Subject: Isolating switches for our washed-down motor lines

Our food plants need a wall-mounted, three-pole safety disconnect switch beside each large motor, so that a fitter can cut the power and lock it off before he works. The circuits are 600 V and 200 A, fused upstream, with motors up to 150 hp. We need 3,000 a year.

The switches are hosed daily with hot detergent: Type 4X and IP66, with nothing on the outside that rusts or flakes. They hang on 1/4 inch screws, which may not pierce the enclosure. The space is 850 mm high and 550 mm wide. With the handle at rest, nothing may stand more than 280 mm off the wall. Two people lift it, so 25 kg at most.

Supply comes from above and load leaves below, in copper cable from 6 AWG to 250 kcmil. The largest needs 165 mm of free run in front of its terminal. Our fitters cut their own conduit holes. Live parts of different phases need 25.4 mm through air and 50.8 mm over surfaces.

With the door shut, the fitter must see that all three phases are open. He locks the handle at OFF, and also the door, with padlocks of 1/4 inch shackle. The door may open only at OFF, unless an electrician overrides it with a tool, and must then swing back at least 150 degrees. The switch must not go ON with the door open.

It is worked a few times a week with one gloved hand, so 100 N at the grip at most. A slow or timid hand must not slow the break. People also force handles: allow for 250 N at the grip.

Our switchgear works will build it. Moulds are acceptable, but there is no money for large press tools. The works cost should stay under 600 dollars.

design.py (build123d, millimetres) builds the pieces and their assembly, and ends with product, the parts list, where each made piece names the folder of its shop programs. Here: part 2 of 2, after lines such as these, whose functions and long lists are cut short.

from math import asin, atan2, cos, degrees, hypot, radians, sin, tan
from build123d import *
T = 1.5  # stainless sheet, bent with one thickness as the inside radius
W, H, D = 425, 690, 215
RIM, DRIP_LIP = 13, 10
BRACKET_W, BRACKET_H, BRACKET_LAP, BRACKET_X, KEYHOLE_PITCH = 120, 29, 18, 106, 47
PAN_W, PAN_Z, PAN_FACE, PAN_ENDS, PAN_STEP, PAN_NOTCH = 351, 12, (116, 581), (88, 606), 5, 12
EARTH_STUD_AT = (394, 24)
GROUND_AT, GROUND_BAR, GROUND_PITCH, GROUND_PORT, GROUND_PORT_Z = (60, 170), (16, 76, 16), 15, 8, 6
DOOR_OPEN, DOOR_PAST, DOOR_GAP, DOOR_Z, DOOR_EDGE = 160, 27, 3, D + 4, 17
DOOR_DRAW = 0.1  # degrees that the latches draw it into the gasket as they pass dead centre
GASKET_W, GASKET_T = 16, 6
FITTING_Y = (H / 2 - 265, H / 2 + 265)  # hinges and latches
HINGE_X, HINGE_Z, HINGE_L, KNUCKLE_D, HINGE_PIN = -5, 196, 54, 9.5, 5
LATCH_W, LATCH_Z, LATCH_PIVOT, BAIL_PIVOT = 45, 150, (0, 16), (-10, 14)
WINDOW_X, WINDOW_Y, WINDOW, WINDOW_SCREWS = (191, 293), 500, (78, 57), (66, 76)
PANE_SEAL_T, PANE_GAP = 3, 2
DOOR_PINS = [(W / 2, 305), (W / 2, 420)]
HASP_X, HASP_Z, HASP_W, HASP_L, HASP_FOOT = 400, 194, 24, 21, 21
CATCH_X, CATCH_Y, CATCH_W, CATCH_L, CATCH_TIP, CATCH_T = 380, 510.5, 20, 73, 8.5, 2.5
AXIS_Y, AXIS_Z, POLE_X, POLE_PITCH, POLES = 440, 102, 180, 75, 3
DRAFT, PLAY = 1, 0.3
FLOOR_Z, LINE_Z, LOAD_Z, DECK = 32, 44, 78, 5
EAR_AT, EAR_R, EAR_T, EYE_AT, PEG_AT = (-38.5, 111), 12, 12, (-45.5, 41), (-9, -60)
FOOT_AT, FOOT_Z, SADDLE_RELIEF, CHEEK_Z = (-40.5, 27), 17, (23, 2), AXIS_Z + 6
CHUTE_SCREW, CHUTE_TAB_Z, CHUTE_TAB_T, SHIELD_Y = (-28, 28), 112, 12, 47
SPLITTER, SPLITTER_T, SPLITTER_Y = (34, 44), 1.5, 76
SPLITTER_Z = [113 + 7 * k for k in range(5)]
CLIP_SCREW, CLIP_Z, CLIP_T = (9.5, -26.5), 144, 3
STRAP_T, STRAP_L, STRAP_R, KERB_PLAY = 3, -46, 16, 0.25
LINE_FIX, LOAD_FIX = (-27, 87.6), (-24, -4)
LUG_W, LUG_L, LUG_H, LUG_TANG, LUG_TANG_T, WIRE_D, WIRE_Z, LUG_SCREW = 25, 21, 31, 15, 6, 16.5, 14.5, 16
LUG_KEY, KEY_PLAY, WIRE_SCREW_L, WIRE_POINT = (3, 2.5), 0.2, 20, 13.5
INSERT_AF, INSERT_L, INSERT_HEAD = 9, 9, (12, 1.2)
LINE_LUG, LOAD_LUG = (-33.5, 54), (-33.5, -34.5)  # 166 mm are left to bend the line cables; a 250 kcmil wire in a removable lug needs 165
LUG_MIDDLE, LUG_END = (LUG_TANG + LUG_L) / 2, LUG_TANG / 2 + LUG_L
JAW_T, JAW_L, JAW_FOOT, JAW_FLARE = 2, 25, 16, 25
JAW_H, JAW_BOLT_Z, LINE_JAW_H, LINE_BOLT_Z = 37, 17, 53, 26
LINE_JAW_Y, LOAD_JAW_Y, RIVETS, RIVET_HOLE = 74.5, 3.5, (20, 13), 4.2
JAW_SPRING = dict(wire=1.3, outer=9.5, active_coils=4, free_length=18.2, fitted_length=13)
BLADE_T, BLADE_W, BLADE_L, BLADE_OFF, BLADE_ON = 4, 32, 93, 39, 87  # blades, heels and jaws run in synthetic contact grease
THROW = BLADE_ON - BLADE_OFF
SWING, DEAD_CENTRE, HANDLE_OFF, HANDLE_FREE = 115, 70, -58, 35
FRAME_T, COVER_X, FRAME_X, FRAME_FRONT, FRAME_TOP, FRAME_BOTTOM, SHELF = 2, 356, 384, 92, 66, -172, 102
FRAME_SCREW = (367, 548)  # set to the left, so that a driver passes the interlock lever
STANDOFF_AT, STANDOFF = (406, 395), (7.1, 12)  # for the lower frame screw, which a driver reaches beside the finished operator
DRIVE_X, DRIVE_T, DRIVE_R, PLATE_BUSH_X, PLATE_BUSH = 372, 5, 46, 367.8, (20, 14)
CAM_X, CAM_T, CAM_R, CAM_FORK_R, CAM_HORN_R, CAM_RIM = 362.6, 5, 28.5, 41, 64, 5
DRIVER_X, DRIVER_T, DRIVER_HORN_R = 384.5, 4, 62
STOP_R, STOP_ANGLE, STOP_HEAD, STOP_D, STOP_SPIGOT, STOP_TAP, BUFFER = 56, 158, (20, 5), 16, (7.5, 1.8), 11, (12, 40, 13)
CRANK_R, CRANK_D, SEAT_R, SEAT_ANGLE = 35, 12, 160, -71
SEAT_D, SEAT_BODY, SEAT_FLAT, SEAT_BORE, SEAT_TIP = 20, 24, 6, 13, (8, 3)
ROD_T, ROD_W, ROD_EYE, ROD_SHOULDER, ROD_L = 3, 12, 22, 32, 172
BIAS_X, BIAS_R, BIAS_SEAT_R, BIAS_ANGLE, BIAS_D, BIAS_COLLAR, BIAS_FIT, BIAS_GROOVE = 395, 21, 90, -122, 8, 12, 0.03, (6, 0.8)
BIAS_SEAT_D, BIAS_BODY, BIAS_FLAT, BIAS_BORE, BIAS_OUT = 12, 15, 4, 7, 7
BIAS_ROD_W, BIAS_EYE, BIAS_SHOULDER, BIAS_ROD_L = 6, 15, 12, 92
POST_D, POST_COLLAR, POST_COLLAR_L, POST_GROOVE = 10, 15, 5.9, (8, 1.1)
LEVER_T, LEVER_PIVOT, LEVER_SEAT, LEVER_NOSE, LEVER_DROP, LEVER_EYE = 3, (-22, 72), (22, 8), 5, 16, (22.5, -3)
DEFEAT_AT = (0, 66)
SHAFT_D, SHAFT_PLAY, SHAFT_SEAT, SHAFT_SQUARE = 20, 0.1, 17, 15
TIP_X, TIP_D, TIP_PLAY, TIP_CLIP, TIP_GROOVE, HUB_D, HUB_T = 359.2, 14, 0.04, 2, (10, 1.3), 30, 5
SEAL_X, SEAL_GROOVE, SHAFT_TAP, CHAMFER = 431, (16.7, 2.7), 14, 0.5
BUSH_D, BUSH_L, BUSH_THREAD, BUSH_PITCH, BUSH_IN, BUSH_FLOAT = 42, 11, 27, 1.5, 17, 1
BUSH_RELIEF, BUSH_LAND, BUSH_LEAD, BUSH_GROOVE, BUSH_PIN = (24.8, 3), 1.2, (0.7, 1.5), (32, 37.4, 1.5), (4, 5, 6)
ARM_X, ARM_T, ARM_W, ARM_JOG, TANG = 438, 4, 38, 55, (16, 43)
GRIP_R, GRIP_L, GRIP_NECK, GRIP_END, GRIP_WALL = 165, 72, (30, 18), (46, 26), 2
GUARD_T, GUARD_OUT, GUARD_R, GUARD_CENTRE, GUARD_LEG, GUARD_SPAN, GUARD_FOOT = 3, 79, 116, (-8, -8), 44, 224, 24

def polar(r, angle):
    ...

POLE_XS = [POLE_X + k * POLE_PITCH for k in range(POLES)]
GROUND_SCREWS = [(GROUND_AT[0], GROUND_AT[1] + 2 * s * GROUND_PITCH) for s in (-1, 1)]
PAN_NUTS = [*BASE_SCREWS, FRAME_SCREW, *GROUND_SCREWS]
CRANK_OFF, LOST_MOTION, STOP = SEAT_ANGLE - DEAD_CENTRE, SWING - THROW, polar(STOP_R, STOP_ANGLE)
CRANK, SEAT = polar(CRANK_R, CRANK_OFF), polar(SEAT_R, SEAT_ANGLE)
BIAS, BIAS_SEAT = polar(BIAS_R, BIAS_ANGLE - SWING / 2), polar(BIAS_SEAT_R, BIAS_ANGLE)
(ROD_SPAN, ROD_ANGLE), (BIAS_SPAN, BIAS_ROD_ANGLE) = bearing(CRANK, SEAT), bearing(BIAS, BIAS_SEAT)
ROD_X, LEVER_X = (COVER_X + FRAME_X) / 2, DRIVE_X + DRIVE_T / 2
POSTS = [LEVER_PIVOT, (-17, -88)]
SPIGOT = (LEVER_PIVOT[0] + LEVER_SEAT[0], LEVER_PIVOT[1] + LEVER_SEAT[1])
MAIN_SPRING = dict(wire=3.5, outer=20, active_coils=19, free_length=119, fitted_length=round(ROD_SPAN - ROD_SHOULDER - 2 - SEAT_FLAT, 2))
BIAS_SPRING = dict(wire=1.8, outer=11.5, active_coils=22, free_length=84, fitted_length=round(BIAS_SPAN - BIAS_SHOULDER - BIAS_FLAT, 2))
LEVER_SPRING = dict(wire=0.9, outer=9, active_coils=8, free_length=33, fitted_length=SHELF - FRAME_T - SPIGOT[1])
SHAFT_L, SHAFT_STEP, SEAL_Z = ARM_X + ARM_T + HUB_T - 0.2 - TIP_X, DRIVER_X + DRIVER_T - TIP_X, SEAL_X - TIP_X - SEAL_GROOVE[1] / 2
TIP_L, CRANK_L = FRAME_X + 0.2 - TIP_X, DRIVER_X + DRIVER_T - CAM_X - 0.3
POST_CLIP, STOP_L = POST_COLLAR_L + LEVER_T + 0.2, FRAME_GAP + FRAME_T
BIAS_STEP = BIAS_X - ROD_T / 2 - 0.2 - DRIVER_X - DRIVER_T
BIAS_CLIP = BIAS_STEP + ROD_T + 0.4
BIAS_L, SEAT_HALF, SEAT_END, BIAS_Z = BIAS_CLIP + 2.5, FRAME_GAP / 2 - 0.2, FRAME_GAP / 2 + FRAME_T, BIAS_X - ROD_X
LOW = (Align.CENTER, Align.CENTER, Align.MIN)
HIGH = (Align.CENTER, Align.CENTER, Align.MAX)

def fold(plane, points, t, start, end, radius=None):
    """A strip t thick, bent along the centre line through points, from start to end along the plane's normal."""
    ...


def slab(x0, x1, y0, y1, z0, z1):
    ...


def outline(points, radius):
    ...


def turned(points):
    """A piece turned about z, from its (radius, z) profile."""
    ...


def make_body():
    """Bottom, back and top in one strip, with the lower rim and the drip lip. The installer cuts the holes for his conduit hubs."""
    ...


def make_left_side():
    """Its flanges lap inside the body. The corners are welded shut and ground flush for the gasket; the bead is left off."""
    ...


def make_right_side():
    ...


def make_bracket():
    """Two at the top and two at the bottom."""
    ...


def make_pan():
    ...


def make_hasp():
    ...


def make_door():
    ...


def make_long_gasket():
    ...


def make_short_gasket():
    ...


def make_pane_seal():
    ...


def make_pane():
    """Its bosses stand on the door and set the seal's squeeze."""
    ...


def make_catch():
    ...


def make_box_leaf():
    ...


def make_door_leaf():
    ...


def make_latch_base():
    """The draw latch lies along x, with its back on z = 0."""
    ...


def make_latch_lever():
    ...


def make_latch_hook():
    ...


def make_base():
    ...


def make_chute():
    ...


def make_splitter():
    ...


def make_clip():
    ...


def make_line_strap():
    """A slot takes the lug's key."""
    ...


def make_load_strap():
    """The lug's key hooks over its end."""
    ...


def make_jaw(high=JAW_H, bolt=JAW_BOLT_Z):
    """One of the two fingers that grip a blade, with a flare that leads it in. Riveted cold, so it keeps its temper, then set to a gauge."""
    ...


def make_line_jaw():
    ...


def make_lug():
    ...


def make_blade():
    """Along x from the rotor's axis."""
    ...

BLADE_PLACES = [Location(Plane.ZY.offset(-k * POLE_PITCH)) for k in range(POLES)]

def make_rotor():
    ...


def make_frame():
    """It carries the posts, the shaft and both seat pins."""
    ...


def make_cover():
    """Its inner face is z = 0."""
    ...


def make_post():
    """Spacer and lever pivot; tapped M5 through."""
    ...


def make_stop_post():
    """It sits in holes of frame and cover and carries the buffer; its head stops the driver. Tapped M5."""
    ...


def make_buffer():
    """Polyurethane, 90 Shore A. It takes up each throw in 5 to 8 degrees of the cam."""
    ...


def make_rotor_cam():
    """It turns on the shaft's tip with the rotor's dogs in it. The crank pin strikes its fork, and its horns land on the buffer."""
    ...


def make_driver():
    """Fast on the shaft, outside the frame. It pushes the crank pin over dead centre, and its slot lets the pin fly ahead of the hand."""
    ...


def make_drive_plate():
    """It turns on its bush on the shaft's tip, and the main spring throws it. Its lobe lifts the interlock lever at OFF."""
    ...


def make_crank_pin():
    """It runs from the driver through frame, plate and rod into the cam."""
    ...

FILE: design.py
def make_bias_pin():
    """Pressed into the driver up to its collar."""
    r, tight, collar, z, (groove, wide) = BIAS_D / 2, (BIAS_D + BIAS_FIT) / 2, BIAS_COLLAR / 2, BIAS_CLIP, BIAS_GROOVE
    return turned([(0, -DRIVER_T), (tight - CHAMFER, -DRIVER_T), (tight, CHAMFER - DRIVER_T), (tight, 0), (collar, 0), (collar, BIAS_STEP), (r, BIAS_STEP), (r, z), (groove / 2, z), (groove / 2, z + wide),
                   (r, z + wide), (r, BIAS_L), (0, BIAS_L)])


def guide_rod(pin, eye, shoulder, wide, long):
    """A flat rod along x that guides a spring, with an eye for its crank."""
    with BuildPart() as rod:
        with BuildSketch():
            add(outline([(0, -eye / 2), (shoulder, -eye / 2), (shoulder, -wide / 2), (long, -wide / 2), (long, wide / 2), (shoulder, wide / 2), (shoulder, eye / 2), (0, eye / 2)], 0.5))
            Rectangle(2, eye)
            Circle(eye / 2)
            Circle(pin / 2 + 0.15, mode=Mode.SUBTRACT)
        extrude(amount=ROD_T / 2, both=True)
    return rod.part


def make_rod():
    with BuildPart() as rod:
        add(guide_rod(CRANK_D, ROD_EYE, ROD_SHOULDER, ROD_W, ROD_L))
        with Locations((ROD_L - 6, 0)):  # a pin here holds the spring loaded; it is drawn near dead centre, where this end stands out of the frame
            Hole(1.5)
    return rod.part


def make_bias_rod():
    """A light second toggle, on the driver: with 2 N m it carries the handle through its free travel and holds it at OFF and ON."""
    return guide_rod(BIAS_D, BIAS_EYE, BIAS_SHOULDER, BIAS_ROD_W, BIAS_ROD_L)


def make_bias_seat():
    """It swivels in frame and cover, held by a clip, and its head takes the bias rod outside the frame."""
    r, big, z, end, (groove, wide) = BIAS_SEAT_D / 2, BIAS_BODY / 2, SEAT_END + 0.2, BIAS_Z + BIAS_OUT, TIP_GROOVE
    with BuildPart() as pin:
        add(turned([(0, -SEAT_END), (r - CHAMFER, -SEAT_END), (r, CHAMFER - SEAT_END), (r, z), (big, z), (big, end), (0, end)]))
        add(Pos(0, 0, SEAT_HALF - wide) * make_ring(groove, BIAS_BODY, wide), mode=Mode.SUBTRACT)
        add(slab(-big, -BIAS_FLAT, -big, big, BIAS_Z - BIAS_OUT, end), mode=Mode.SUBTRACT)
        with Locations(Location((0, 0, BIAS_Z), (0, 90, 0))):
            Hole(BIAS_BORE / 2)
    return pin.part


def make_seat_pin():
    """It swivels in frame and cover; the rod slides through it along x, and the spring stands on its flat."""
    r, big, z, end, (tip, high) = SEAT_D / 2, SEAT_BODY / 2, SEAT_HALF, SEAT_END, SEAT_TIP
    with BuildPart() as pin:
        add(turned([(0, -end), (r, -end), (r, -z), (big, -z), (big, z), (r, z), (r, end), (tip / 2, end), (tip / 2, end + high), (0, end + high)]))
        add(slab(-big, -SEAT_FLAT, -big, big, -z, z), mode=Mode.SUBTRACT)
        Cylinder(SEAT_BORE / 2, 2 * SEAT_BODY, rotation=(0, 90, 0), mode=Mode.SUBTRACT)
    return pin.part


def make_lever():
    """About its pivot, lifted by the drive plate at OFF. Away from OFF its hook falls behind the door's catch and locks the door.
    With the door open it falls further, and its nose blocks the plate; with the door ajar the hook stands on the catch, and its tail blocks the plate."""
    x, y = LEVER_SEAT
    nose = Vector(polar(DRIVE_R + LEVER_NOSE, 60)) - Vector(LEVER_PIVOT)
    with BuildPart() as lever:
        with BuildSketch():
            add(outline([(0, -8), (30, -15), (nose.X - 4, nose.Y), (nose.X + 4, nose.Y + 2), (46, 2), (48, 16), (69, 20), (70, 10), (77, 11), (74.5, 23), (75, 38), (68, 37), (68, 29), (43, 26), (x + 8, y),
                         (x + 2.5, y), (x + 2.5, y + 6), (x - 2.5, y + 6), (x - 2.5, y), (0, y)], 0.8))
            add(outline([(-10, 0), (-24, -38), (-20.5, -45.5), (-12.8, -48.2), (-7, -41.4), (-12.5, -40), (6, -6)], 0.8))  # tail
            Circle(11)
            with Locations(nose):
                Circle(LEVER_NOSE)
            with Locations(LEVER_EYE):  # for the rod that defeats it
                Circle(3, mode=Mode.SUBTRACT)
            Circle(POST_D / 2 + 0.1, mode=Mode.SUBTRACT)
        extrude(amount=LEVER_T / 2, both=True)
    return lever.part


def make_shaft():
    """Along z: the tip for cam, plate and frame, the driver's seat, the O-ring's groove and the handle's square."""
    r, tip, seat, tapped = (SHAFT_D - SHAFT_PLAY) / 2, (TIP_D - TIP_PLAY) / 2, SHAFT_SEAT / 2, SHAFT_L - SHAFT_TAP
    with BuildPart() as shaft:
        add(turned([(0, 0), (tip - 0.2, 0), (tip, 0.2), (tip, TIP_L), (seat, TIP_L), (seat, SHAFT_STEP), (r, SHAFT_STEP), (r, SHAFT_L - CHAMFER), (r - CHAMFER, SHAFT_L),
                    (3.5, SHAFT_L), (3, SHAFT_L - 0.5), (3, tapped), (2.5, tapped), (2.5, tapped - 3), (0, tapped - 4.5)]))
        for z, (groove, wide) in ((TIP_CLIP, TIP_GROOVE), (SEAL_Z, SEAL_GROOVE)):
            add(Pos(0, 0, z) * make_ring(groove, SHAFT_D, wide), mode=Mode.SUBTRACT)
        with BuildSketch(Plane.XY.offset(ARM_X - TIP_X)):
            Circle(SHAFT_D)
            Rectangle(SHAFT_SQUARE, SHAFT_SQUARE, mode=Mode.SUBTRACT)
        extrude(amount=ARM_T + HUB_T, mode=Mode.SUBTRACT)
    return shaft.part


def make_bush():
    """It sits in the wall at z = 0, with an M27 x 1.5 nut and a lead-in for the shaft's O-ring inside."""
    r, m, (inner, outer, deep), (relief, wide), z = SHAFT_D / 2, BUSH_THREAD / 2, BUSH_GROOVE, BUSH_RELIEF, -BUSH_LAND
    pin, depth, high = BUSH_PIN
    with BuildPart() as bush:
        add(turned([(r, BUSH_LEAD[1] - BUSH_IN), (r + BUSH_LEAD[0], -BUSH_IN), (m - 1, -BUSH_IN), (m, 1 - BUSH_IN), (m, z - wide), (relief / 2, z - wide), (relief / 2, z), (m, z), (m, 0), (inner / 2, 0), (inner / 2, deep),
                    (outer / 2, deep), (outer / 2, 0), (BUSH_D / 2, 0), (BUSH_D / 2, BUSH_L - 1), (BUSH_D / 2 - 1, BUSH_L), (r, BUSH_L)]))
        with PolarLocations(BUSH_D / 2, 2), Locations(Location((0, 0, high), (0, 90, 0))):  # for a pin spanner, DIN 1810 B 40-42
            Hole(pin / 2, depth)
    return bush.part


def square_hole():
    with BuildSketch() as hole:
        Rectangle(SHAFT_SQUARE + PLAY, SHAFT_SQUARE + PLAY)
        Circle(SHAFT_D / 2 + PLAY, mode=Mode.INTERSECT)
    return hole.sketch


def make_hub():
    """It lengthens the arm's hold on the square."""
    with BuildPart() as hub:
        with BuildSketch():
            Circle(HUB_D / 2)
            add(square_hole(), mode=Mode.SUBTRACT)
        extrude(amount=HUB_T)
    return hub.part


def make_handle_arm():
    """Along x from the shaft, joggled out along z."""
    half, tang, mid = ARM_W / 2, TANG[0] / 2, ARM_T / 2
    with BuildPart() as arm:
        add(fold(Plane.ZX, [(mid, -half), (mid, 22), (mid + ARM_JOG, 22 + ARM_JOG), (mid + ARM_JOG, GRIP_R + TANG[1])], ARM_T, -half, half, radius=5))
        with BuildSketch():
            add(outline([(0, -half), (140, -half), (GRIP_R, -14), (GRIP_R, -tang), (GRIP_R + TANG[1], -tang), (GRIP_R + TANG[1], tang), (GRIP_R, tang), (GRIP_R, 14), (140, half), (0, half)], 1))
            Rectangle(20, ARM_W)
            Circle(half)
            add(square_hole(), mode=Mode.SUBTRACT)
            with Locations((98.5, 0)):  # padlock slot, as in the lock plate; near OFF it must not show beyond that plate's rim
                SlotOverall(27, 13, mode=Mode.SUBTRACT)
            with Locations((GRIP_R + 12, 0)):  # keys the grip
                Circle(2, mode=Mode.SUBTRACT)
        extrude(amount=ARM_JOG + ARM_T, mode=Mode.INTERSECT)
    return arm.part


GRIP_PLACE = Pos(GRIP_R, 0, ARM_JOG + ARM_T / 2)


def grip_cone(wall, start):
    with BuildPart() as cone:
        for x, (wide, thick) in ((start, GRIP_NECK), (GRIP_L, GRIP_END)):
            with BuildSketch(Plane.YZ.offset(x)):
                SlotOverall(wide - 2 * wall, thick - 2 * wall)
        loft(ruled=True)
    return cone.part


def grip_hollow():
    """The coring from the free end, round the ribs that hold the tang."""
    with BuildPart() as hollow:
        add(grip_cone(GRIP_WALL, 4))
        for plane, root in ((Plane.XY, 4.4), (Plane.XZ, 3)):
            with BuildSketch(plane):
                Polygon((0, -root / 2), (TANG[1] + 3, 0.6 - root / 2), (TANG[1] + 3, root / 2 - 0.6), (0, root / 2), align=None)
            extrude(amount=30, both=True, mode=Mode.SUBTRACT)
    return hollow.part


def grip_body():
    with BuildPart() as grip:
        add(grip_cone(0, 0))
        for x, (wide, thick) in ((0, GRIP_NECK), (GRIP_L - 8, GRIP_END)):  # a bead at each end
            with BuildPart(mode=Mode.PRIVATE) as bead:
                with BuildSketch(Plane.YZ.offset(x)):
                    SlotOverall(wide + 4.4, thick + 4.4)
                extrude(amount=8)
                fillet(bead.edges().filter_by(Axis.X, reverse=True), 2.1)
            add(bead.part)
        add(grip_hollow(), mode=Mode.SUBTRACT)
    return grip.part


def make_grip():
    with BuildPart() as grip:
        add(grip_body())
        add(GRIP_PLACE.inverse() * make_handle_arm(), mode=Mode.SUBTRACT)
    return grip.part

def make_lock_plate():
    """Its outer face is z = 0, and its feet are welded to the wall, so no tool frees a padlocked handle."""
    t, y, half, leg = GUARD_T, GUARD_CENTRE[1], GUARD_SPAN / 2, GUARD_LEG / 2
    foot = GUARD_OUT - t / 2
    with BuildPart() as plate:
        with BuildSketch():
            with Locations(GUARD_CENTRE):
                Circle(GUARD_R)
            with Locations((GUARD_R - leg, y)):
                Rectangle(2 * GUARD_R, GUARD_SPAN - 3 * t, mode=Mode.INTERSECT)
            with Locations((-20, y)):
                RectangleRounded(80, 160, 15, mode=Mode.SUBTRACT)
            with Locations(polar(98.5, HANDLE_OFF)):  # padlock opening; it meets the arm's slot only near OFF
                SlotOverall(27, 13, rotation=HANDLE_OFF, mode=Mode.SUBTRACT)
        extrude(amount=t)
        for s in (-1, 1):  # legs
            add(fold(Plane.YZ, [(y + s * (half - 6), t / 2), (y + s * half, t / 2), (y + s * half, foot), (y + s * (half + GUARD_FOOT), foot)], t, -leg, leg))
    return plate.part


# Springs and standard parts

def make_spring(sizes):
    """The tube that a coil spring fills at its fitted length."""
    return make_ring(sizes["outer"] - 2 * sizes["wire"], sizes["outer"], sizes["fitted_length"])


def make_ring(bore, outside, t):
    with BuildPart() as ring:
        Cylinder(outside / 2, t, align=LOW)
        Hole(bore / 2)
    return ring.part


def make_screw(d, length, head, high, drive="cross"):
    with BuildPart() as screw:
        Cylinder(head / 2, high, align=LOW)
        fillet(screw.edges().group_by(Axis.Z)[-1], high * (0.08 if drive == "cap" else 0.55))
        Cylinder(d / 2, length, align=HIGH)
        with BuildSketch(Plane.XY.offset(high)):
            if drive == "cross":
                Rectangle(head / 2, d / 5)
                Rectangle(d / 5, head / 2)
            else:
                RegularPolygon(d * 0.35, 6, major_radius=False)
        extrude(amount=-high / 2, mode=Mode.SUBTRACT)
    return screw.part


def make_set_screw(d, length):
    with BuildPart() as screw:
        Cylinder(d / 2, length, align=HIGH)
        with BuildSketch():
            RegularPolygon(d / 4, 6, major_radius=False)
        extrude(amount=-d / 2, mode=Mode.SUBTRACT)
    return screw.part


def make_wire_screw():
    """At the end of the lug's thread its round point stands 1.5 mm off the floor of the bore."""
    shank = WIRE_SCREW_L - WIRE_POINT / 2
    with BuildPart() as screw:
        add(make_set_screw(LUG_SCREW, shank))
        with Locations((0, 0, -shank)):
            Sphere(WIRE_POINT / 2, arc_size2=0, align=HIGH)
    return screw.part


def make_insert():
    """It sits in a hexagon pocket, flush with the deck: the lug's bolt clamps metal on metal, and the head holds the terminal to the base."""
    with BuildPart() as insert:
        add([make_nut(6, INSERT_AF, INSERT_L), Pos(0, 0, INSERT_L) * make_ring(6, *INSERT_HEAD)])
    return insert.part

def make_ground_bar():
    """Three ports for 14 to 2 AWG between two fixing screws."""
    with BuildPart() as bar:
        Box(*GROUND_BAR, align=LOW)
        with GridLocations(0, 4 * GROUND_PITCH, 1, 2):
            Hole(2.75)
        with GridLocations(0, GROUND_PITCH, 1, 3):
            with Locations(Location((0, 0, GROUND_PORT_Z), (0, 90, 0))):
                Hole(GROUND_PORT / 2)
            with Locations((0, 0, GROUND_BAR[2])):
                Hole(3, GROUND_BAR[2] - GROUND_PORT_Z)
    return bar.part


def make_standoff():
    d, long = STANDOFF
    return turned([(0, 0), (d / 2 + 1, 0), (d / 2 + 1, 1), (d / 2, 1), (d / 2, long), (2.5, long), (2.5, long - 8), (0, long - 8)])


def make_nut(d, flats, high, sides=6):
    with BuildPart() as nut:
        with BuildSketch():
            RegularPolygon(flats / 2, sides, major_radius=False)
            Circle(d / 2, mode=Mode.SUBTRACT)
        extrude(amount=high)
    return nut.part


def make_e_clip(groove, outside, t):
    with BuildPart() as clip:
        add(make_ring(groove, outside, t))
        add(slab(-0.42 * groove, 0.42 * groove, 0, outside, 0, t), mode=Mode.SUBTRACT)
    return clip.part


def make_rivet(d, grip):
    with BuildPart() as rivet:
        Cylinder(d / 2, grip, align=HIGH)
        with Locations(Location(), Location((0, 0, -grip), (180, 0, 0))):
            Cone(0.875 * d, d / 4, 0.6 * d, align=LOW)
    return rivet.part


def make_stud(d, length):
    return turned([(0, 0), (d / 2 + 0.75, 0), (d / 2 + 0.75, 1), (d / 2, 1), (d / 2, length), (0, length)])


if __name__ == "__main__":
    LIFT = BRACKET_H
    WALL = Pos(0, 0, LIFT) * Location(Plane.XZ)
    FLIP, HALF_TURN = Rot(180, 0, 0), Rot(0, 0, 180)
    HINGE = Pos(HINGE_X, 0, HINGE_Z)
    SWUNG = WALL * HINGE * Rot(0, -DOOR_OPEN, 0)
    DOOR = SWUNG * HINGE.inverse() * Pos(0, 0, DOOR_Z)

    def across(x, at=(0, 0), turn=0):
        """In the operator's plane at x; z points away from the handle."""
        return WALL * Pos(x, AXIS_Y, AXIS_Z) * Location(Plane.ZY) * Pos(*at) * Rot(0, 0, turn)

    poles = [WALL * Pos(x, AXIS_Y) for x in POLE_XS]
    line_jaws, load_jaws = [[pole * Pos(0, y, z + STRAP_T) for pole in poles] for y, z in ((LINE_JAW_Y, LINE_Z), (LOAD_JAW_Y, FLOOR_Z))]
    jaws = [jaw for pair in zip(line_jaws, load_jaws) for jaw in pair]
    bolts = [jaw * Pos(0, 0, z) * Rot(0, -90, 0) for jaw, z in zip(jaws, (LINE_BOLT_Z, JAW_BOLT_Z) * POLES)]
    lugs = [pole * place for pole in poles for place in (Pos(*LINE_LUG, LINE_Z + STRAP_T), Pos(*LOAD_LUG, LOAD_Z + STRAP_T) * HALF_TURN)]
    ground = WALL * Pos(*GROUND_AT, PAN_Z)
    earth = WALL * Pos(EARTH_STUD_AT[0], T, EARTH_STUD_AT[1]) * Rot(-90, 0, 0)
    rotor = WALL * Pos(POLE_X, AXIS_Y, AXIS_Z) * Rot(-BLADE_OFF, 0, 0)
    windows = [DOOR * Pos(x, WINDOW_Y, T) for x in WINDOW_X]
    latches = [WALL * Location(Plane((W, y, LATCH_Z), x_dir=(0, 0, 1), z_dir=(1, 0, 0))) for y in FITTING_Y]
    rod = across(ROD_X, CRANK, ROD_ANGLE) * Pos(ROD_SHOULDER, 0) * Rot(0, 90, 0)
    handle = across(ARM_X, turn=HANDLE_OFF) * FLIP
    bias = across(BIAS_X, BIAS, BIAS_ROD_ANGLE) * Pos(BIAS_SHOULDER, 0) * Rot(0, 90, 0)
    spigot = across(LEVER_X, SPIGOT) * Rot(-90, 0, 0)
    jaw_grip, gasket_in = BLADE_T / 2 + JAW_T, GASKET_W / 2 + T - DOOR_GAP

    def copies(piece, places):
        return [place * piece for place in places]

    assembly = Compound(children=[
        WALL * make_body(),  # Body-1
        WALL * Pos(0, H / 2) * Location(Plane.ZY) * FLIP * make_left_side(),  # Left side-1
        WALL * Pos(W, H / 2) * Location(Plane.ZY) * make_right_side(),  # Right side-1
        *copies(make_bracket(), [WALL * Pos(x, y, -T) * Rot(0, 0, turn) for y, turn in ((H, 0), (0, 180)) for x in (BRACKET_X, W - BRACKET_X)]),  # Bracket
        WALL * make_pan(),  # Pan-1
        *copies(make_nut(5, 9, 4.2, 4), [WALL * Pos(*at, PAN_Z - T) * FLIP for at in PAN_NUTS]),  # Pan nut
        WALL * Pos(*STANDOFF_AT, T) * make_standoff(),  # Frame standoff-1
        *copies(make_hasp(), [WALL * Pos(HASP_X, -2 * T, HASP_Z - 1) * Rot(0, 180, 0), DOOR * Pos(HASP_X, -DOOR_GAP - 3 * T, HASP_Z + 1 - DOOR_Z)]),  # Hasp
        earth * make_stud(6, 10),  # Earth stud-1
        earth * Pos(0, 0, 1) * make_nut(6, 10, 5.2),  # Earth nut-1
        across(W - T, DEFEAT_AT) * make_nut(6, 10, 5, 4),  # Defeat nut-1
        across(W, DEFEAT_AT) * FLIP * make_ring(6.7, 11, 1),  # Defeat seal-1
        across(W + 1, DEFEAT_AT) * FLIP * make_screw(6, 8, 10.5, 3.3, "socket"),  # Defeat screw-1
        *copies(make_box_leaf(), [WALL * HINGE * Pos(0, y) for y in FITTING_Y]),  # Hinge box leaf
        *copies(make_door_leaf(), [SWUNG * Pos(0, y) for y in FITTING_Y]),  # Hinge door leaf
        *copies(make_latch_base(), latches),  # Latch base
        *copies(make_latch_lever(), latches),  # Latch lever
        *copies(make_latch_hook(), latches),  # Latch hook
        DOOR * make_door(),  # Door-1
        *copies(make_long_gasket(), [DOOR * Pos(x, (H + DRIP_LIP) / 2) * Rot(0, 0, 90) for x in (gasket_in, W - gasket_in)]),  # Long gasket
        *copies(make_short_gasket(), [DOOR * Pos(W / 2, y) for y in (gasket_in, H + DRIP_LIP - gasket_in)]),  # Short gasket
        DOOR * Pos(CATCH_X, CATCH_Y) * make_catch(),  # Door catch-1
        *copies(make_stud(4, 6), [DOOR * Pos(*at) * FLIP for at in DOOR_PINS]),  # Door pin
        *copies(make_pane_seal(), windows),  # Pane seal
        *copies(make_pane(), [w * Pos(0, 0, PANE_GAP) for w in windows]),  # Pane
        *copies(make_screw(2.9, 9.5, 5.6, 2.4), [w * at * Pos(0, 0, -T) * FLIP for w in windows for at in GridLocations(*WINDOW_SCREWS, 2, 2)]),  # Window screw
        *copies(make_base(), poles),  # Pole base
        *copies(make_screw(5, 20, 9.5, 3.7), [p * Pos(*EAR_AT, PAN_Z + EAR_T) for p in poles]),  # Ear screw
        *copies(make_screw(5, 12, 9.5, 3.7), [p * Pos(*FOOT_AT, FOOT_Z) for p in poles]),  # Foot screw
        *copies(make_line_strap(), [p * Pos(0, 0, LINE_Z) for p in poles]),  # Line strap
        *copies(make_load_strap(), poles),  # Load strap
        *copies(make_screw(4.2, 13, 8, 3.5), [p * Pos(*at, z + STRAP_T) for p in poles for at, z in ((LINE_FIX, LINE_Z), (LOAD_FIX, FLOOR_Z))]),  # Strap screw
        *copies(make_line_jaw(), [jaw * Rot(0, 0, turn) for jaw in line_jaws for turn in (0, 180)]),  # Line jaw
        *copies(make_jaw(), [jaw * Rot(0, 0, turn) for jaw in load_jaws for turn in (0, 180)]),  # Contact jaw
        *copies(make_rivet(4, JAW_T + STRAP_T), [jaw * at * Pos(0, 0, JAW_T) for jaw in jaws for at in GridLocations(*RIVETS, 2, 2)]),  # Jaw rivet
        *copies(make_spring(JAW_SPRING), [b * Pos(0, 0, jaw_grip) for b in bolts]),  # Jaw spring
        *copies(make_screw(5, 30, 9.5, 2.75, "socket"), [b * Pos(0, 0, jaw_grip + JAW_SPRING["fitted_length"]) for b in bolts]),  # Jaw bolt
        *copies(make_nut(5, 8, 6.2), [b * FLIP * Pos(0, 0, jaw_grip) for b in bolts]),  # Jaw nut
        *copies(make_lug(), lugs),  # Lug
        *copies(make_wire_screw(), [lug * Pos(0, LUG_MIDDLE, LUG_H - 2) for lug in lugs]),  # Wire screw
        *copies(make_ring(6.4, 14, 1.5), [lug * Pos(0, 0, LUG_TANG_T) for lug in lugs]),  # Lug washer
        *copies(make_screw(6, 20, 10, 6, "cap"), [lug * Pos(0, 0, LUG_TANG_T + 1.5) for lug in lugs]),  # Lug bolt
        *copies(make_insert(), [lug * FLIP * Pos(0, 0, STRAP_T) for lug in lugs]),  # Lug insert
        ground * make_ground_bar(),  # Ground bar-1
        *copies(make_set_screw(6, 10), [ground * at * Pos(0, 0, GROUND_BAR[2]) for at in GridLocations(0, GROUND_PITCH, 1, 3)]),  # Ground wire screw
        *copies(make_screw(5, 25, 9.5, 3.7), [WALL * Pos(*at, PAN_Z + GROUND_BAR[2]) for at in GROUND_SCREWS]),  # Ground screw
        rotor * make_rotor(),  # Rotor-1
        *copies(make_blade(), [rotor * place for place in BLADE_PLACES]),  # Blade
        *copies(make_chute(), poles),  # Arc chute
        *copies(make_splitter(), [p * Pos(0, SPLITTER_Y, z) for p in poles for z in SPLITTER_Z]),  # Splitter plate
        *copies(make_screw(4.2, 25, 8, 3.5), [p * Pos(*CHUTE_SCREW, CHUTE_TAB_Z + CHUTE_TAB_T) for p in poles]),  # Chute screw
        *copies(make_clip(), [p * Pos(0, 0, CLIP_Z) for p in poles[:-1]]),  # Phase shield
        *copies(make_screw(2.9, 9.5, 5.6, 2.4), [p * Pos(*CLIP_SCREW, CLIP_Z + CLIP_T) for p in poles[:-1]]),  # Shield screw
        across(FRAME_X) * make_frame(),  # Frame-1
        across(COVER_X + FRAME_T) * make_cover(),  # Frame cover-1
        *copies(make_screw(5, 8, 9.5, 3.7), [WALL * Pos(*at, z + FRAME_T) for at, z in ((FRAME_SCREW, PAN_Z), (STANDOFF_AT, T + STANDOFF[1]))]),  # Frame screw
        *copies(make_post(), [across(FRAME_X - FRAME_T, at) for at in POSTS]),  # Post
        *copies(make_screw(5, 10, 9.5, 2.75, "socket"), [across(FRAME_X, at) * FLIP for at in POSTS] + [across(COVER_X, at) for at in (*POSTS, STOP)]),  # Post screw
        across(FRAME_X, STOP) * make_stop_post(),  # Stop post-1
        across(FRAME_X - STOP_L + BUFFER[2] + PLAY / 2, STOP) * make_buffer(),  # Buffer-1
        across(LEVER_X, LEVER_PIVOT) * make_lever(),  # Interlock lever-1
        across(FRAME_X - FRAME_T - POST_CLIP - 0.05, LEVER_PIVOT) * make_e_clip(8, 16, 1),  # Lever clip-1
        spigot * make_spring(LEVER_SPRING),  # Lever spring-1
        spigot * Pos(0, 0, SHELF - SPIGOT[1]) * make_screw(4, 8, 8, 3.1),  # Spring spigot-1
        across(TIP_X, turn=HANDLE_OFF) * FLIP * make_shaft(),  # Shaft-1
        across(DRIVER_X + DRIVER_T) * make_driver(),  # Driver-1
        across(DRIVE_X + DRIVE_T) * make_drive_plate(),  # Drive plate-1
        across(PLATE_BUSH_X) * FLIP * make_ring(TIP_D, *PLATE_BUSH),  # Plate bush-1
        across(CAM_X + CAM_T) * make_rotor_cam(),  # Rotor cam-1
        across(TIP_X + TIP_CLIP + 0.05) * FLIP * make_e_clip(10, 20, 1.2),  # Plate clip-1
        across(DRIVER_X + DRIVER_T, CRANK) * make_crank_pin(),  # Crank pin-1
        across(ROD_X, CRANK, ROD_ANGLE) * make_rod(),  # Spring rod-1
        rod * make_ring(13, 20, 2),  # Spring washer-1
        rod * Pos(0, 0, 2) * make_spring(MAIN_SPRING),  # Main spring-1
        across(ROD_X, SEAT, ROD_ANGLE) * make_seat_pin(),  # Seat pin-1
        across(DRIVER_X + DRIVER_T, BIAS) * FLIP * make_bias_pin(),  # Bias pin-1
        across(DRIVER_X + DRIVER_T + BIAS_CLIP + 0.05, BIAS) * FLIP * make_e_clip(6, 12, 0.7),  # Bias clip-1
        across(BIAS_X, BIAS, BIAS_ROD_ANGLE) * make_bias_rod(),  # Bias rod-1
        bias * make_spring(BIAS_SPRING),  # Bias spring-1
        across(ROD_X, BIAS_SEAT, BIAS_ROD_ANGLE) * FLIP * make_bias_seat(),  # Bias seat-1
        across(ROD_X + SEAT_HALF - 0.05, BIAS_SEAT) * make_e_clip(10, 20, 1.2),  # Seat clip-1
        across(W) * FLIP * make_bush(),  # Shaft bush-1
        across(W - T) * make_nut(BUSH_THREAD, 41, 13.5),  # Bush nut-1
        across(W + 0.75) * Torus(17, 1),  # Bush seal-1
        across(SEAL_X) * Torus(9, 1),  # Shaft seal-1
        handle * make_handle_arm(),  # Handle arm-1
        handle * GRIP_PLACE * make_grip(),  # Grip-1
        handle * Pos(0, 0, ARM_T) * make_hub(),  # Handle hub-1

        handle * Pos(0, 0, ARM_T + HUB_T) * make_ring(6.4, 25, 1.5),  # Handle washer-1
        handle * Pos(0, 0, ARM_T + HUB_T + 1.5) * make_screw(6, 12, 10, 6, "cap"),  # Handle screw-1
        across(W + GUARD_OUT) * make_lock_plate(),  # Lock plate-1
    ])

    def spot(place, *at):
        return list((place * Pos(*at)).position)

    def named(name, count, first=1):
        return [f"{name}-{k}" for k in range(first, first + count)]

    def made(material, finish, *names):
        return {name: {"folder": name.lower().replace(" ", "_"), "material": material, "finish": finish} for name in names}

    def unit(what, grams, **more):
        return {"bought": what, "material": "stainless steel 304", "finish": "stainless steel", "grams": grams, **more}

    def thread(male, d, pitch, start, end, y=0):
        return {"male": male, "d": d, "pitch": pitch, "from": [0, y, start], "to": [0, y, end]}

    def nut(what, d, pitch, high, grams):
        return unit(what, grams, threads=[thread(False, d, pitch, 0, high)])

    def standard(finish, **parts):
        return {name.replace("_", " "): {"bought": size, "finish": finish} for name, size in parts.items()}

    def put(way, travel, *names):
        return {"put": list(names), "from": list(way), "travel": travel}

    def group(name, *steps):
        return {"group": name, "steps": list(steps)}

    def first(name):
        return {"put": [name]}

    LEFT, RIGHT, FRONT, BACK, UP, DOWN = (-1, 0, 0), (1, 0, 0), (0, -1, 0), (0, 1, 0), (0, 0, 1), (0, 0, -1)
    OUTSIDE = Plane(DOOR).z_dir
    ALONG_ROD, ALONG_BIAS = Plane(rod).z_dir, Plane(bias).z_dir

    def contact(n, strap, fingers):
        """Jaws are riveted to their strap; spring and bolt follow."""
        return group(f"contact {n}", first(strap), put(FRONT, 90, *fingers), put(BACK, 20, *named("Jaw rivet", 4, 4 * n - 3)),
                     put(LEFT, 60, f"Jaw spring-{n}"), put(LEFT, 60, f"Jaw bolt-{n}"), put(RIGHT, 30, f"Jaw nut-{n}"))

    def pole(k):
        n = 2 * k - 1
        return [contact(n, f"Line strap-{k}", named("Line jaw", 2, n)), contact(n + 1, f"Load strap-{k}", named("Contact jaw", 2, n)),
                group(f"pole {k}", first(f"Pole base-{k}"), put(BACK, 80, *named("Lug insert", 2, n)), put(FRONT, 120, f"@contact {n}"), put(FRONT, 130, f"@contact {n + 1}"),
                      *[put(FRONT, 130, *named(name, 2, n)) for name in ("Strap screw", "Lug", "Lug washer", "Lug bolt", "Wire screw")]),
                group(f"chute {k}", first(f"Arc chute-{k}"), put(UP, 50, *named("Splitter plate", 5, 5 * k - 4)))]

    door_parts = ["Door-1", "Hasp-2", "Door catch-1", *named("Hinge door leaf", 2), *named("Long gasket", 2), *named("Short gasket", 2), *named("Door pin", 2), *named("Pane seal", 2),
                  *named("Pane", 2), *named("Window screw", 8)]
    hinge, latch = "weld-on butt hinge 54 x 1.5, five knuckles, stainless", "weld-on draw latch 45 wide, over centre, stainless, 750 N"
    open_latches = {"latch 1": 60, "latch 2": 60, "hook 1": 120, "hook 2": 120}
    door_shut = {**open_latches, "door": -DOOR_OPEN}
    closes, opens = DEAD_CENTRE + 6 + HANDLE_FREE, DEAD_CENTRE - 3 - HANDLE_FREE  # where the handle is when the spring overcomes friction
    switching = [{"move": {"handle": handle_at, "snap": snap}, "seconds": seconds} for handle_at, snap, seconds in (
        (HANDLE_FREE, -HANDLE_FREE, 0.3), (closes, -HANDLE_FREE, 0.7), (closes, SWING - closes, 0.15), (SWING, 0, 0.2),
        (SWING - HANDLE_FREE, HANDLE_FREE, 0.4), (opens, HANDLE_FREE, 0.6), (opens, -opens, 0.15), (0, 0, 0.3))]
    axis = spot(across(DRIVE_X), 0, 0)

    product = {
        "name": "Safety disconnect switch, three-pole, 200 A, stainless",
        "yearly": 3000,
        "pieces": {
            **made("stainless steel 304", "stainless steel", "Body", "Left side", "Right side", "Bracket", "Pan", "Hasp", "Door", "Door catch", "Shaft", "Driver", "Handle arm", "Handle hub", "Lock plate"),
            **made("stainless steel 303", "stainless steel", "Bias pin"),
            **made("foam", "black rubber", "Long gasket", "Short gasket", "Pane seal"),  # closed-cell EPDM; the door's strips are cemented where they butt
            **made("PC", "clear", "Pane"),
            **made("bakelite", "#222224 plastic", "Pole base", "Arc chute"),
            **made("bakelite", "#222224 plastic", "Rotor"),
            **made("TPU", "black rubber", "Buffer"),
            **made("PA6 V0", "#9db0ba plastic", "Phase shield"),
            **made("PA6-GF30", "black plastic", "Grip"),
            **made("copper", "silver", "Line strap", "Load strap", "Line jaw", "Contact jaw", "Blade"),
            **made("aluminium 6061-T6", "tin", "Lug"),
            **made("steel DC01", "#8497a1 paint", "Frame", "Frame cover"),
            **made("steel DC01", "zinc steel", "Splitter plate"),
            **made("mild steel S235", "zinc steel", "Drive plate", "Crank pin", "Interlock lever", "Spring rod", "Bias rod"),
            **made("structural steel S355", "zinc steel", "Rotor cam"),
            **made("free-cutting steel 11SMnPb30", "zinc steel", "Post", "Stop post"),
            **made("free-cutting steel 11SMnPb30", "blackened steel", "Seat pin", "Bias seat"),
            **made("spring steel", "blackened steel", "Main spring", "Bias spring", "Lever spring", "Jaw spring"),
            **made("phosphor bronze", "bronze", "Shaft bush"),
            "Hinge box leaf": unit(hinge, 30), "Hinge door leaf": unit(hinge, 22),
            "Latch base": unit(latch, 20), "Latch lever": unit(latch, 45), "Latch hook": unit(latch, 25),
            "Earth stud": unit("weld stud M6 x 10, ISO 13918 PT, stainless", 2, threads=[thread(True, 6, 1, 1, 10)]), "Door pin": unit("weld pin 4 x 6, ISO 13918 UT, stainless", 0.6),
            "Pan nut": nut("square weld nut DIN 928 M5, stainless", 5, 0.8, 4.2, 2), "Defeat nut": nut("square weld nut DIN 928 M6, stainless", 6, 1, 5, 3),
            "Bush nut": nut("thin nut DIN 439 M27 x 1.5, stainless", BUSH_THREAD, BUSH_PITCH, 13.5, 90),
            "Frame standoff": unit("tapped weld stud M5 x 12, ISO 13918 IT, stainless", 3, threads=[thread(False, 5, 0.8, STANDOFF[1], STANDOFF[1] - 8)]),
            "Defeat seal": unit("bonded seal M6, 6.7 x 11 x 1, stainless and nitrile", 0.4),
            "Lug insert": unit("headed hexagon insert M6 x 9", 4, material="brass C360", finish="brass", threads=[thread(False, 6, 1, 0, INSERT_L + INSERT_HEAD[1])]),
            "Wire screw": unit("lug screw M16 x 20, round point, 8 mm socket, tinned", 21, material="steel", finish="tin", threads=[thread(True, LUG_SCREW, 2, 0, WIRE_POINT / 2 - WIRE_SCREW_L)]),
            "Ground bar": unit("ground bar, three ports, 14 to 2 AWG, tinned aluminium", 42, material="aluminium 6061-T6", finish="tin",
                               threads=[thread(False, 6, 1, GROUND_BAR[2], GROUND_PORT_Z, k * GROUND_PITCH) for k in (-1, 0, 1)]),
            "Plate bush": unit("sintered bronze bush 14 x 20 x 14", 14.8, material="sintered bronze SINT-A50, oil-soaked", finish="bronze"),
            "Spring washer": unit("small washer ISO 7092 M12, 13 x 20 x 2, stainless", 2.8),
            "Handle washer": unit("large washer M6, 25 x 1.5, stainless", 5),
            "Lug washer": unit("conical spring washer DIN 6796 M6, stainless", 1.4),  # drawn as pressed flat
            **standard("copper", Jaw_rivet="RIVET 4x5"),
            **standard("stainless steel", Window_screw="TAPPING 2.9x9.5", Handle_screw="ISO4762 M6x12", Earth_nut="ISO4032 M6", Defeat_screw="ISO7380 M6x8"),
            # the handle, post, frame, ear, foot and guide screws go in with thread locker
            **standard("zinc steel", Ear_screw="ISO7045 M5x20", Foot_screw="ISO7045 M5x12", Strap_screw="TAPPING 4.2x13", Jaw_bolt="ISO7380 M5x30", Jaw_nut="ISO7040 M5", Ground_screw="ISO7045 M5x25",
                       Ground_wire_screw="ISO4026 M6x10", Lug_bolt="ISO4762 M6x20", Chute_screw="TAPPING 4.2x25", Shield_screw="TAPPING 2.9x9.5", Frame_screw="ISO7045 M5x8", Post_screw="ISO7380 M5x10",
                       Lever_clip="DIN6799 8", Plate_clip="DIN6799 10", Seat_clip="DIN6799 10", Spring_spigot="ISO7045 M4x8", Bias_clip="DIN6799 6"),
            **standard("black rubber", Bush_seal="ORING 32x2", Shaft_seal="ORING 16x2"),
        },
        "bodies": {
            "box": ["Body-1"],
            "door": door_parts,
            "handle": ["Shaft-1", "Driver-1", "Bias pin-1", "Bias clip-1", "Plate clip-1", "Shaft seal-1", "Handle arm-1", "Handle hub-1", "Grip-1", "Handle washer-1", "Handle screw-1"],
            "plate": ["Drive plate-1", "Crank pin-1", "Plate bush-1"],
            "seat": ["Seat pin-1"], "rod": ["Spring rod-1", "Spring washer-1"], "bias seat": ["Bias seat-1", "Seat clip-1"], "bias rod": ["Bias rod-1"],
            "rotor": ["Rotor-1", "Rotor cam-1", *named("Blade", POLES)],
            "interlock": ["Interlock lever-1"],
            **{f"{part} {k}": [f"Latch {piece}-{k}"] for k in (1, 2) for part, piece in (("latch", "lever"), ("hook", "hook"))},
        },
        "joins": [
            *[["Body-1", side, "weld"] for side in ("Left side-1", "Right side-1")],  # TIG seams
            ["Shaft-1", "Driver-1", "weld"], ["Crank pin-1", "Drive plate-1", "weld"],  # TIG fillets of 3 mm, on the side toward the handle
            ["Handle arm-1", "Handle hub-1", "weld"],  # TIG fillet, with the two squares on a mandrel
            *[[c, "Pan-1", "weld"] for c in named("Pan nut", len(PAN_NUTS))],  # projection welds
            *[["Body-1", c, "weld"] for c in ("Pan-1", "Hasp-1", "Earth stud-1", "Frame standoff-1", *named("Bracket", 4))],  # spot and stud welds
            *[["Left side-1", c, "weld"] for c in named("Hinge box leaf", 2)],  # spot welds; hinges and latches are placed with the door on 4 mm spacers
            *[["Right side-1", c, "weld"] for c in ("Lock plate-1", "Defeat nut-1", *named("Latch base", 2))],  # spot and projection welds
            *[["Door-1", c, "weld"] for c in ("Hasp-2", "Door catch-1", *named("Hinge door leaf", 2))],  # spot welds; the door is earthed through its bare hinges and latches
            *[[c, "Door-1", "weld"] for c in named("Door pin", 2)],  # stud welds
            *[["Door-1", c, "glue"] for c in named("Long gasket", 2) + named("Short gasket", 2)],
            *[[f"Splitter plate-{k + 1}", f"Arc chute-{k // 5 + 1}", "glue"] for k in range(5 * POLES)],  # heat-resistant cement in the grooves
            *[["Rotor-1", c, "overmould"] for c in named("Blade", POLES)],
            *[[f"Lug insert-{k + 1}", f"Pole base-{k // 2 + 1}", "glue"] for k in range(2 * POLES)],  # the cement only keeps it in its pocket while the lug is off
            ["Grip-1", "Handle arm-1", "overmould"], ["Plate bush-1", "Drive plate-1", "press"], ["Bias pin-1", "Driver-1", "press"],
        ],
        "joints": [
            # The bias spring holds the driver on its post at both ends, and the main spring the cam on its buffer. The door must be shut; its latches may be open or closed
            {"name": "handle", "type": "hinge", "on": "box", "moves": "handle", "at": axis, "axis": LEFT, "range": [0, SWING], "holds_by": ["Driver-1", "Stop post-1"], "after": door_shut},
            {"name": "snap", "type": "hinge", "on": "handle", "moves": "plate", "at": axis, "axis": LEFT, "range": [-HANDLE_FREE, HANDLE_FREE], "after": {**door_shut, "handle": HANDLE_FREE}},
            {"name": "rotor", "type": "hinge", "on": "box", "moves": "rotor", "at": axis, "axis": LEFT, "range": [0, THROW]},
            {"name": "seat", "type": "hinge", "on": "box", "moves": "seat", "at": spot(across(ROD_X), *SEAT), "axis": LEFT},
            {"name": "rod", "type": "slide", "on": "seat", "moves": "rod", "at": spot(across(ROD_X), *SEAT), "axis": ALONG_ROD, "range": [0, ROD_SPAN - SEAT_R + CRANK_R]},
            {"name": "bias seat", "type": "hinge", "on": "box", "moves": "bias seat", "at": spot(across(BIAS_X), *BIAS_SEAT), "axis": LEFT},
            {"name": "bias rod", "type": "slide", "on": "bias seat", "moves": "bias rod", "at": spot(across(BIAS_X), *BIAS_SEAT), "axis": ALONG_BIAS, "range": [0, BIAS_SPAN - BIAS_SEAT_R + BIAS_R]},
            {"name": "interlock", "type": "hinge", "on": "box", "moves": "interlock", "at": spot(across(LEVER_X), *LEVER_PIVOT), "axis": LEFT, "range": [-LEVER_DROP, 0]},
            # Away from OFF the interlock lever locks it shut. Its range ends where its edge meets the hinge leaves, which bear no forcing
            {"name": "door", "type": "hinge", "on": "box", "moves": "door", "at": spot(WALL * HINGE, 0, FITTING_Y[0]), "axis": DOWN, "range": [-DOOR_OPEN - DOOR_DRAW, DOOR_PAST], "after": open_latches},
            *[joint for k, place in enumerate(latches, 1) for joint in (
                {"name": f"latch {k}", "type": "hinge", "on": "box", "moves": f"latch {k}", "at": spot(place, LATCH_PIVOT[0], 0, LATCH_PIVOT[1]), "axis": DOWN, "range": [0, 110], "after": {f"hook {k}": 120}},
                {"name": f"hook {k}", "type": "hinge", "on": f"latch {k}", "moves": f"hook {k}", "at": spot(place, BAIL_PIVOT[0], 0, BAIL_PIVOT[1]), "axis": UP, "range": [0, 120]})],
        ],
        "loops": [{"between": ["rod", "plate"], "at": spot(across(ROD_X), *CRANK), "axis": LEFT}, {"between": ["bias rod", "handle"], "at": spot(across(BIAS_X), *BIAS), "axis": LEFT}],
        "followers": [{"joint": "rotor", "between": ["Rotor cam-1", "Crank pin-1"], "pushed": True}, {"joint": "interlock", "between": ["Interlock lever-1", "Drive plate-1", "Door catch-1"], "toward": -1}],
        "stops": [*[{"joint": "handle", "at": at, "between": ["Driver-1", "Stop post-1"]} for at in (0, SWING)],
                  *[{"joint": "rotor", "at": at, "between": ["Rotor cam-1", "Buffer-1"]} for at in (0, THROW)],
                  *[{"joint": "snap", "at": at, "between": ["Crank pin-1", "Driver-1"]} for at in (-HANDLE_FREE, HANDLE_FREE)], {"joint": "door", "at": DOOR_PAST, "between": ["Door-1", "Hinge box leaf-1"]}],
        "springs": [{"copy": "Main spring-1", "from": ["rod", spot(rod, 0, 0, 2)], "to": ["seat", spot(rod, 0, 0, 2 + MAIN_SPRING["fitted_length"])]},
                    {"copy": "Bias spring-1", "from": ["bias rod", spot(bias, 0, 0, 0)], "to": ["bias seat", spot(bias, 0, 0, BIAS_SPRING["fitted_length"])]},
                    {"copy": "Lever spring-1", "from": ["interlock", spot(spigot, 0, 0, 0)], "to": ["box", spot(spigot, 0, 0, LEVER_SPRING["fitted_length"])]}],
        "order": [
            first("Body-1"), group("pan", first("Pan-1"), put(BACK, 20, *named("Pan nut", len(PAN_NUTS)))), put(FRONT, 230, "@pan"), put(FRONT, 230, "Frame standoff-1"),
            put(BACK, 20, *named("Bracket", 4)), put(DOWN, 30, "Hasp-1"), put(UP, 20, "Earth stud-1"),
            group("right side", first("Right side-1"), put(RIGHT, 30, *named("Latch base", 2), *named("Latch lever", 2), *named("Latch hook", 2)), put(LEFT, 20, "Defeat nut-1"), put(RIGHT, 60, "Lock plate-1")),
            put(RIGHT, 40, "@right side"), put(LEFT, 40, "Left side-1"),
            group("door", first("Door-1"), put(DOWN, 30, "Hasp-2"), put(-OUTSIDE, 40, "Door catch-1", *named("Door pin", 2)), put(-OUTSIDE, 40, *named("Hinge door leaf", 2), *named("Hinge box leaf", 2))),
            put(LEFT, 40, "@door"),
            put(OUTSIDE, 20, *named("Pane seal", 2)), put(OUTSIDE, 20, *named("Pane", 2)), put(-OUTSIDE, 30, *named("Window screw", 8)),
            put(-OUTSIDE, 40, *named("Long gasket", 2)), put(-OUTSIDE, 40, *named("Short gasket", 2)),
            # The operator is built and tried on the bench. Its springs go in loaded, held by a pin or a clamp that is left off
            group("plate", first("Drive plate-1"), put(RIGHT, 30, "Crank pin-1"), put(LEFT, 30, "Plate bush-1")),
            group("bias", first("Bias rod-1"), *[put(ALONG_BIAS, 90, c) for c in ("Bias spring-1", "Bias seat-1")]),
            group("shaft", first("Shaft-1"), put(LEFT, 40, "Driver-1"), put(RIGHT, 30, "Bias pin-1"), put(RIGHT, 30, "@bias"), put(UP, 12, "Bias clip-1"), put(RIGHT, 30, "Shaft seal-1")),
            group("lever", first("Interlock lever-1"), put(UP, 30, "Lever spring-1")),
            group("toggle", first("Spring rod-1"), *[put(ALONG_ROD, 150, c) for c in ("Spring washer-1", "Main spring-1", "Seat pin-1")]),
            group("operator", first("Frame-1"), put(LEFT, 30, *named("Post", 2)), put(RIGHT, 20, *named("Post screw", 2)), put(RIGHT, 40, "Stop post-1"), put(RIGHT, 40, "@shaft"), put(UP, 20, "Seat clip-1"),
                  put(LEFT, 40, "@plate"), put(LEFT, 40, "@lever"), put(UP, 20, "Lever clip-1"), put(LEFT, 40, "@toggle"), put(LEFT, 30, "Buffer-1"), put(LEFT, 30, "Rotor cam-1"),
                  put(UP, 30, "Plate clip-1"), put(LEFT, 50, "Frame cover-1"), put(LEFT, 30, *named("Post screw", 3, 3))),
            # The handle goes in under the lock plate and the shaft slides into it; the bush's nut is left loose until then
            group("bush", first("Shaft bush-1"), put(LEFT, 30, "Bush seal-1")), {"put": ["@bush"], "path": [[BUSH_IN + 2, 0, 0], [0, -200, 0]]}, put(LEFT, 30, "Bush nut-1"),
            group("handle", first("Handle arm-1"), put(RIGHT, 20, "Handle hub-1"), put(Plane(handle).x_dir, 60, "Grip-1")), put(Plane(handle).x_dir, 200, "@handle"),
            {"put": ["@operator"], "path": [[-45, 0, 0], [0, -230, 0]]}, put(FRONT, 220, *named("Frame screw", 2)), put(UP, 20, "Spring spigot-1"), put(RIGHT, 30, "Handle washer-1"), put(RIGHT, 30, "Handle screw-1"),
            put(RIGHT, 50, "Defeat seal-1"), put(RIGHT, 50, "Defeat screw-1"),
            *[step for k in range(POLES) for step in pole(k + 1)],
            # Rotor and grip are not slid on: each is moulded round its inserts
            group("rotor", {"put": named("Blade", POLES)}, put(FRONT, 120, "Rotor-1")),
            group("switch", first("@rotor"), *[put(BACK, 150, f"@pole {k + 1}") for k in range(POLES)], *[put(FRONT, 110, f"@chute {k + 1}") for k in range(POLES)],
                  put(FRONT, 50, *named("Chute screw", POLES)), put(FRONT, 50, *named("Phase shield", 2)), put(FRONT, 30, *named("Shield screw", 2))),
            {"put": ["@switch"], "path": [[-42, 0, 0], [0, -220, 0]]}, put(FRONT, 220, *named("Ear screw", POLES), *named("Foot screw", POLES)),
            put(UP, 20, "Earth nut-1"), group("ground", first("Ground bar-1"), put(FRONT, 20, *named("Ground wire screw", 3))), put(FRONT, 220, "@ground"), put(FRONT, 220, *named("Ground screw", 2)),
        ],
        "show": [{"move": open_latches, "seconds": 0.5}, {"move": {"door": -DOOR_OPEN - DOOR_DRAW}, "seconds": 1.4}, {"move": {"hook 1": 48, "hook 2": 48}, "seconds": 0.3},
                 {"move": dict.fromkeys(open_latches, 0), "seconds": 0.5}, *switching],
        "spec": {"size": [None, None, 737], "grams": 24000, "volts": 600, "ip": 66, "loads": [{"joint": "handle", "newtons": 250}]},
        "stands": False, "mounted": named("Bracket", 4),
    }
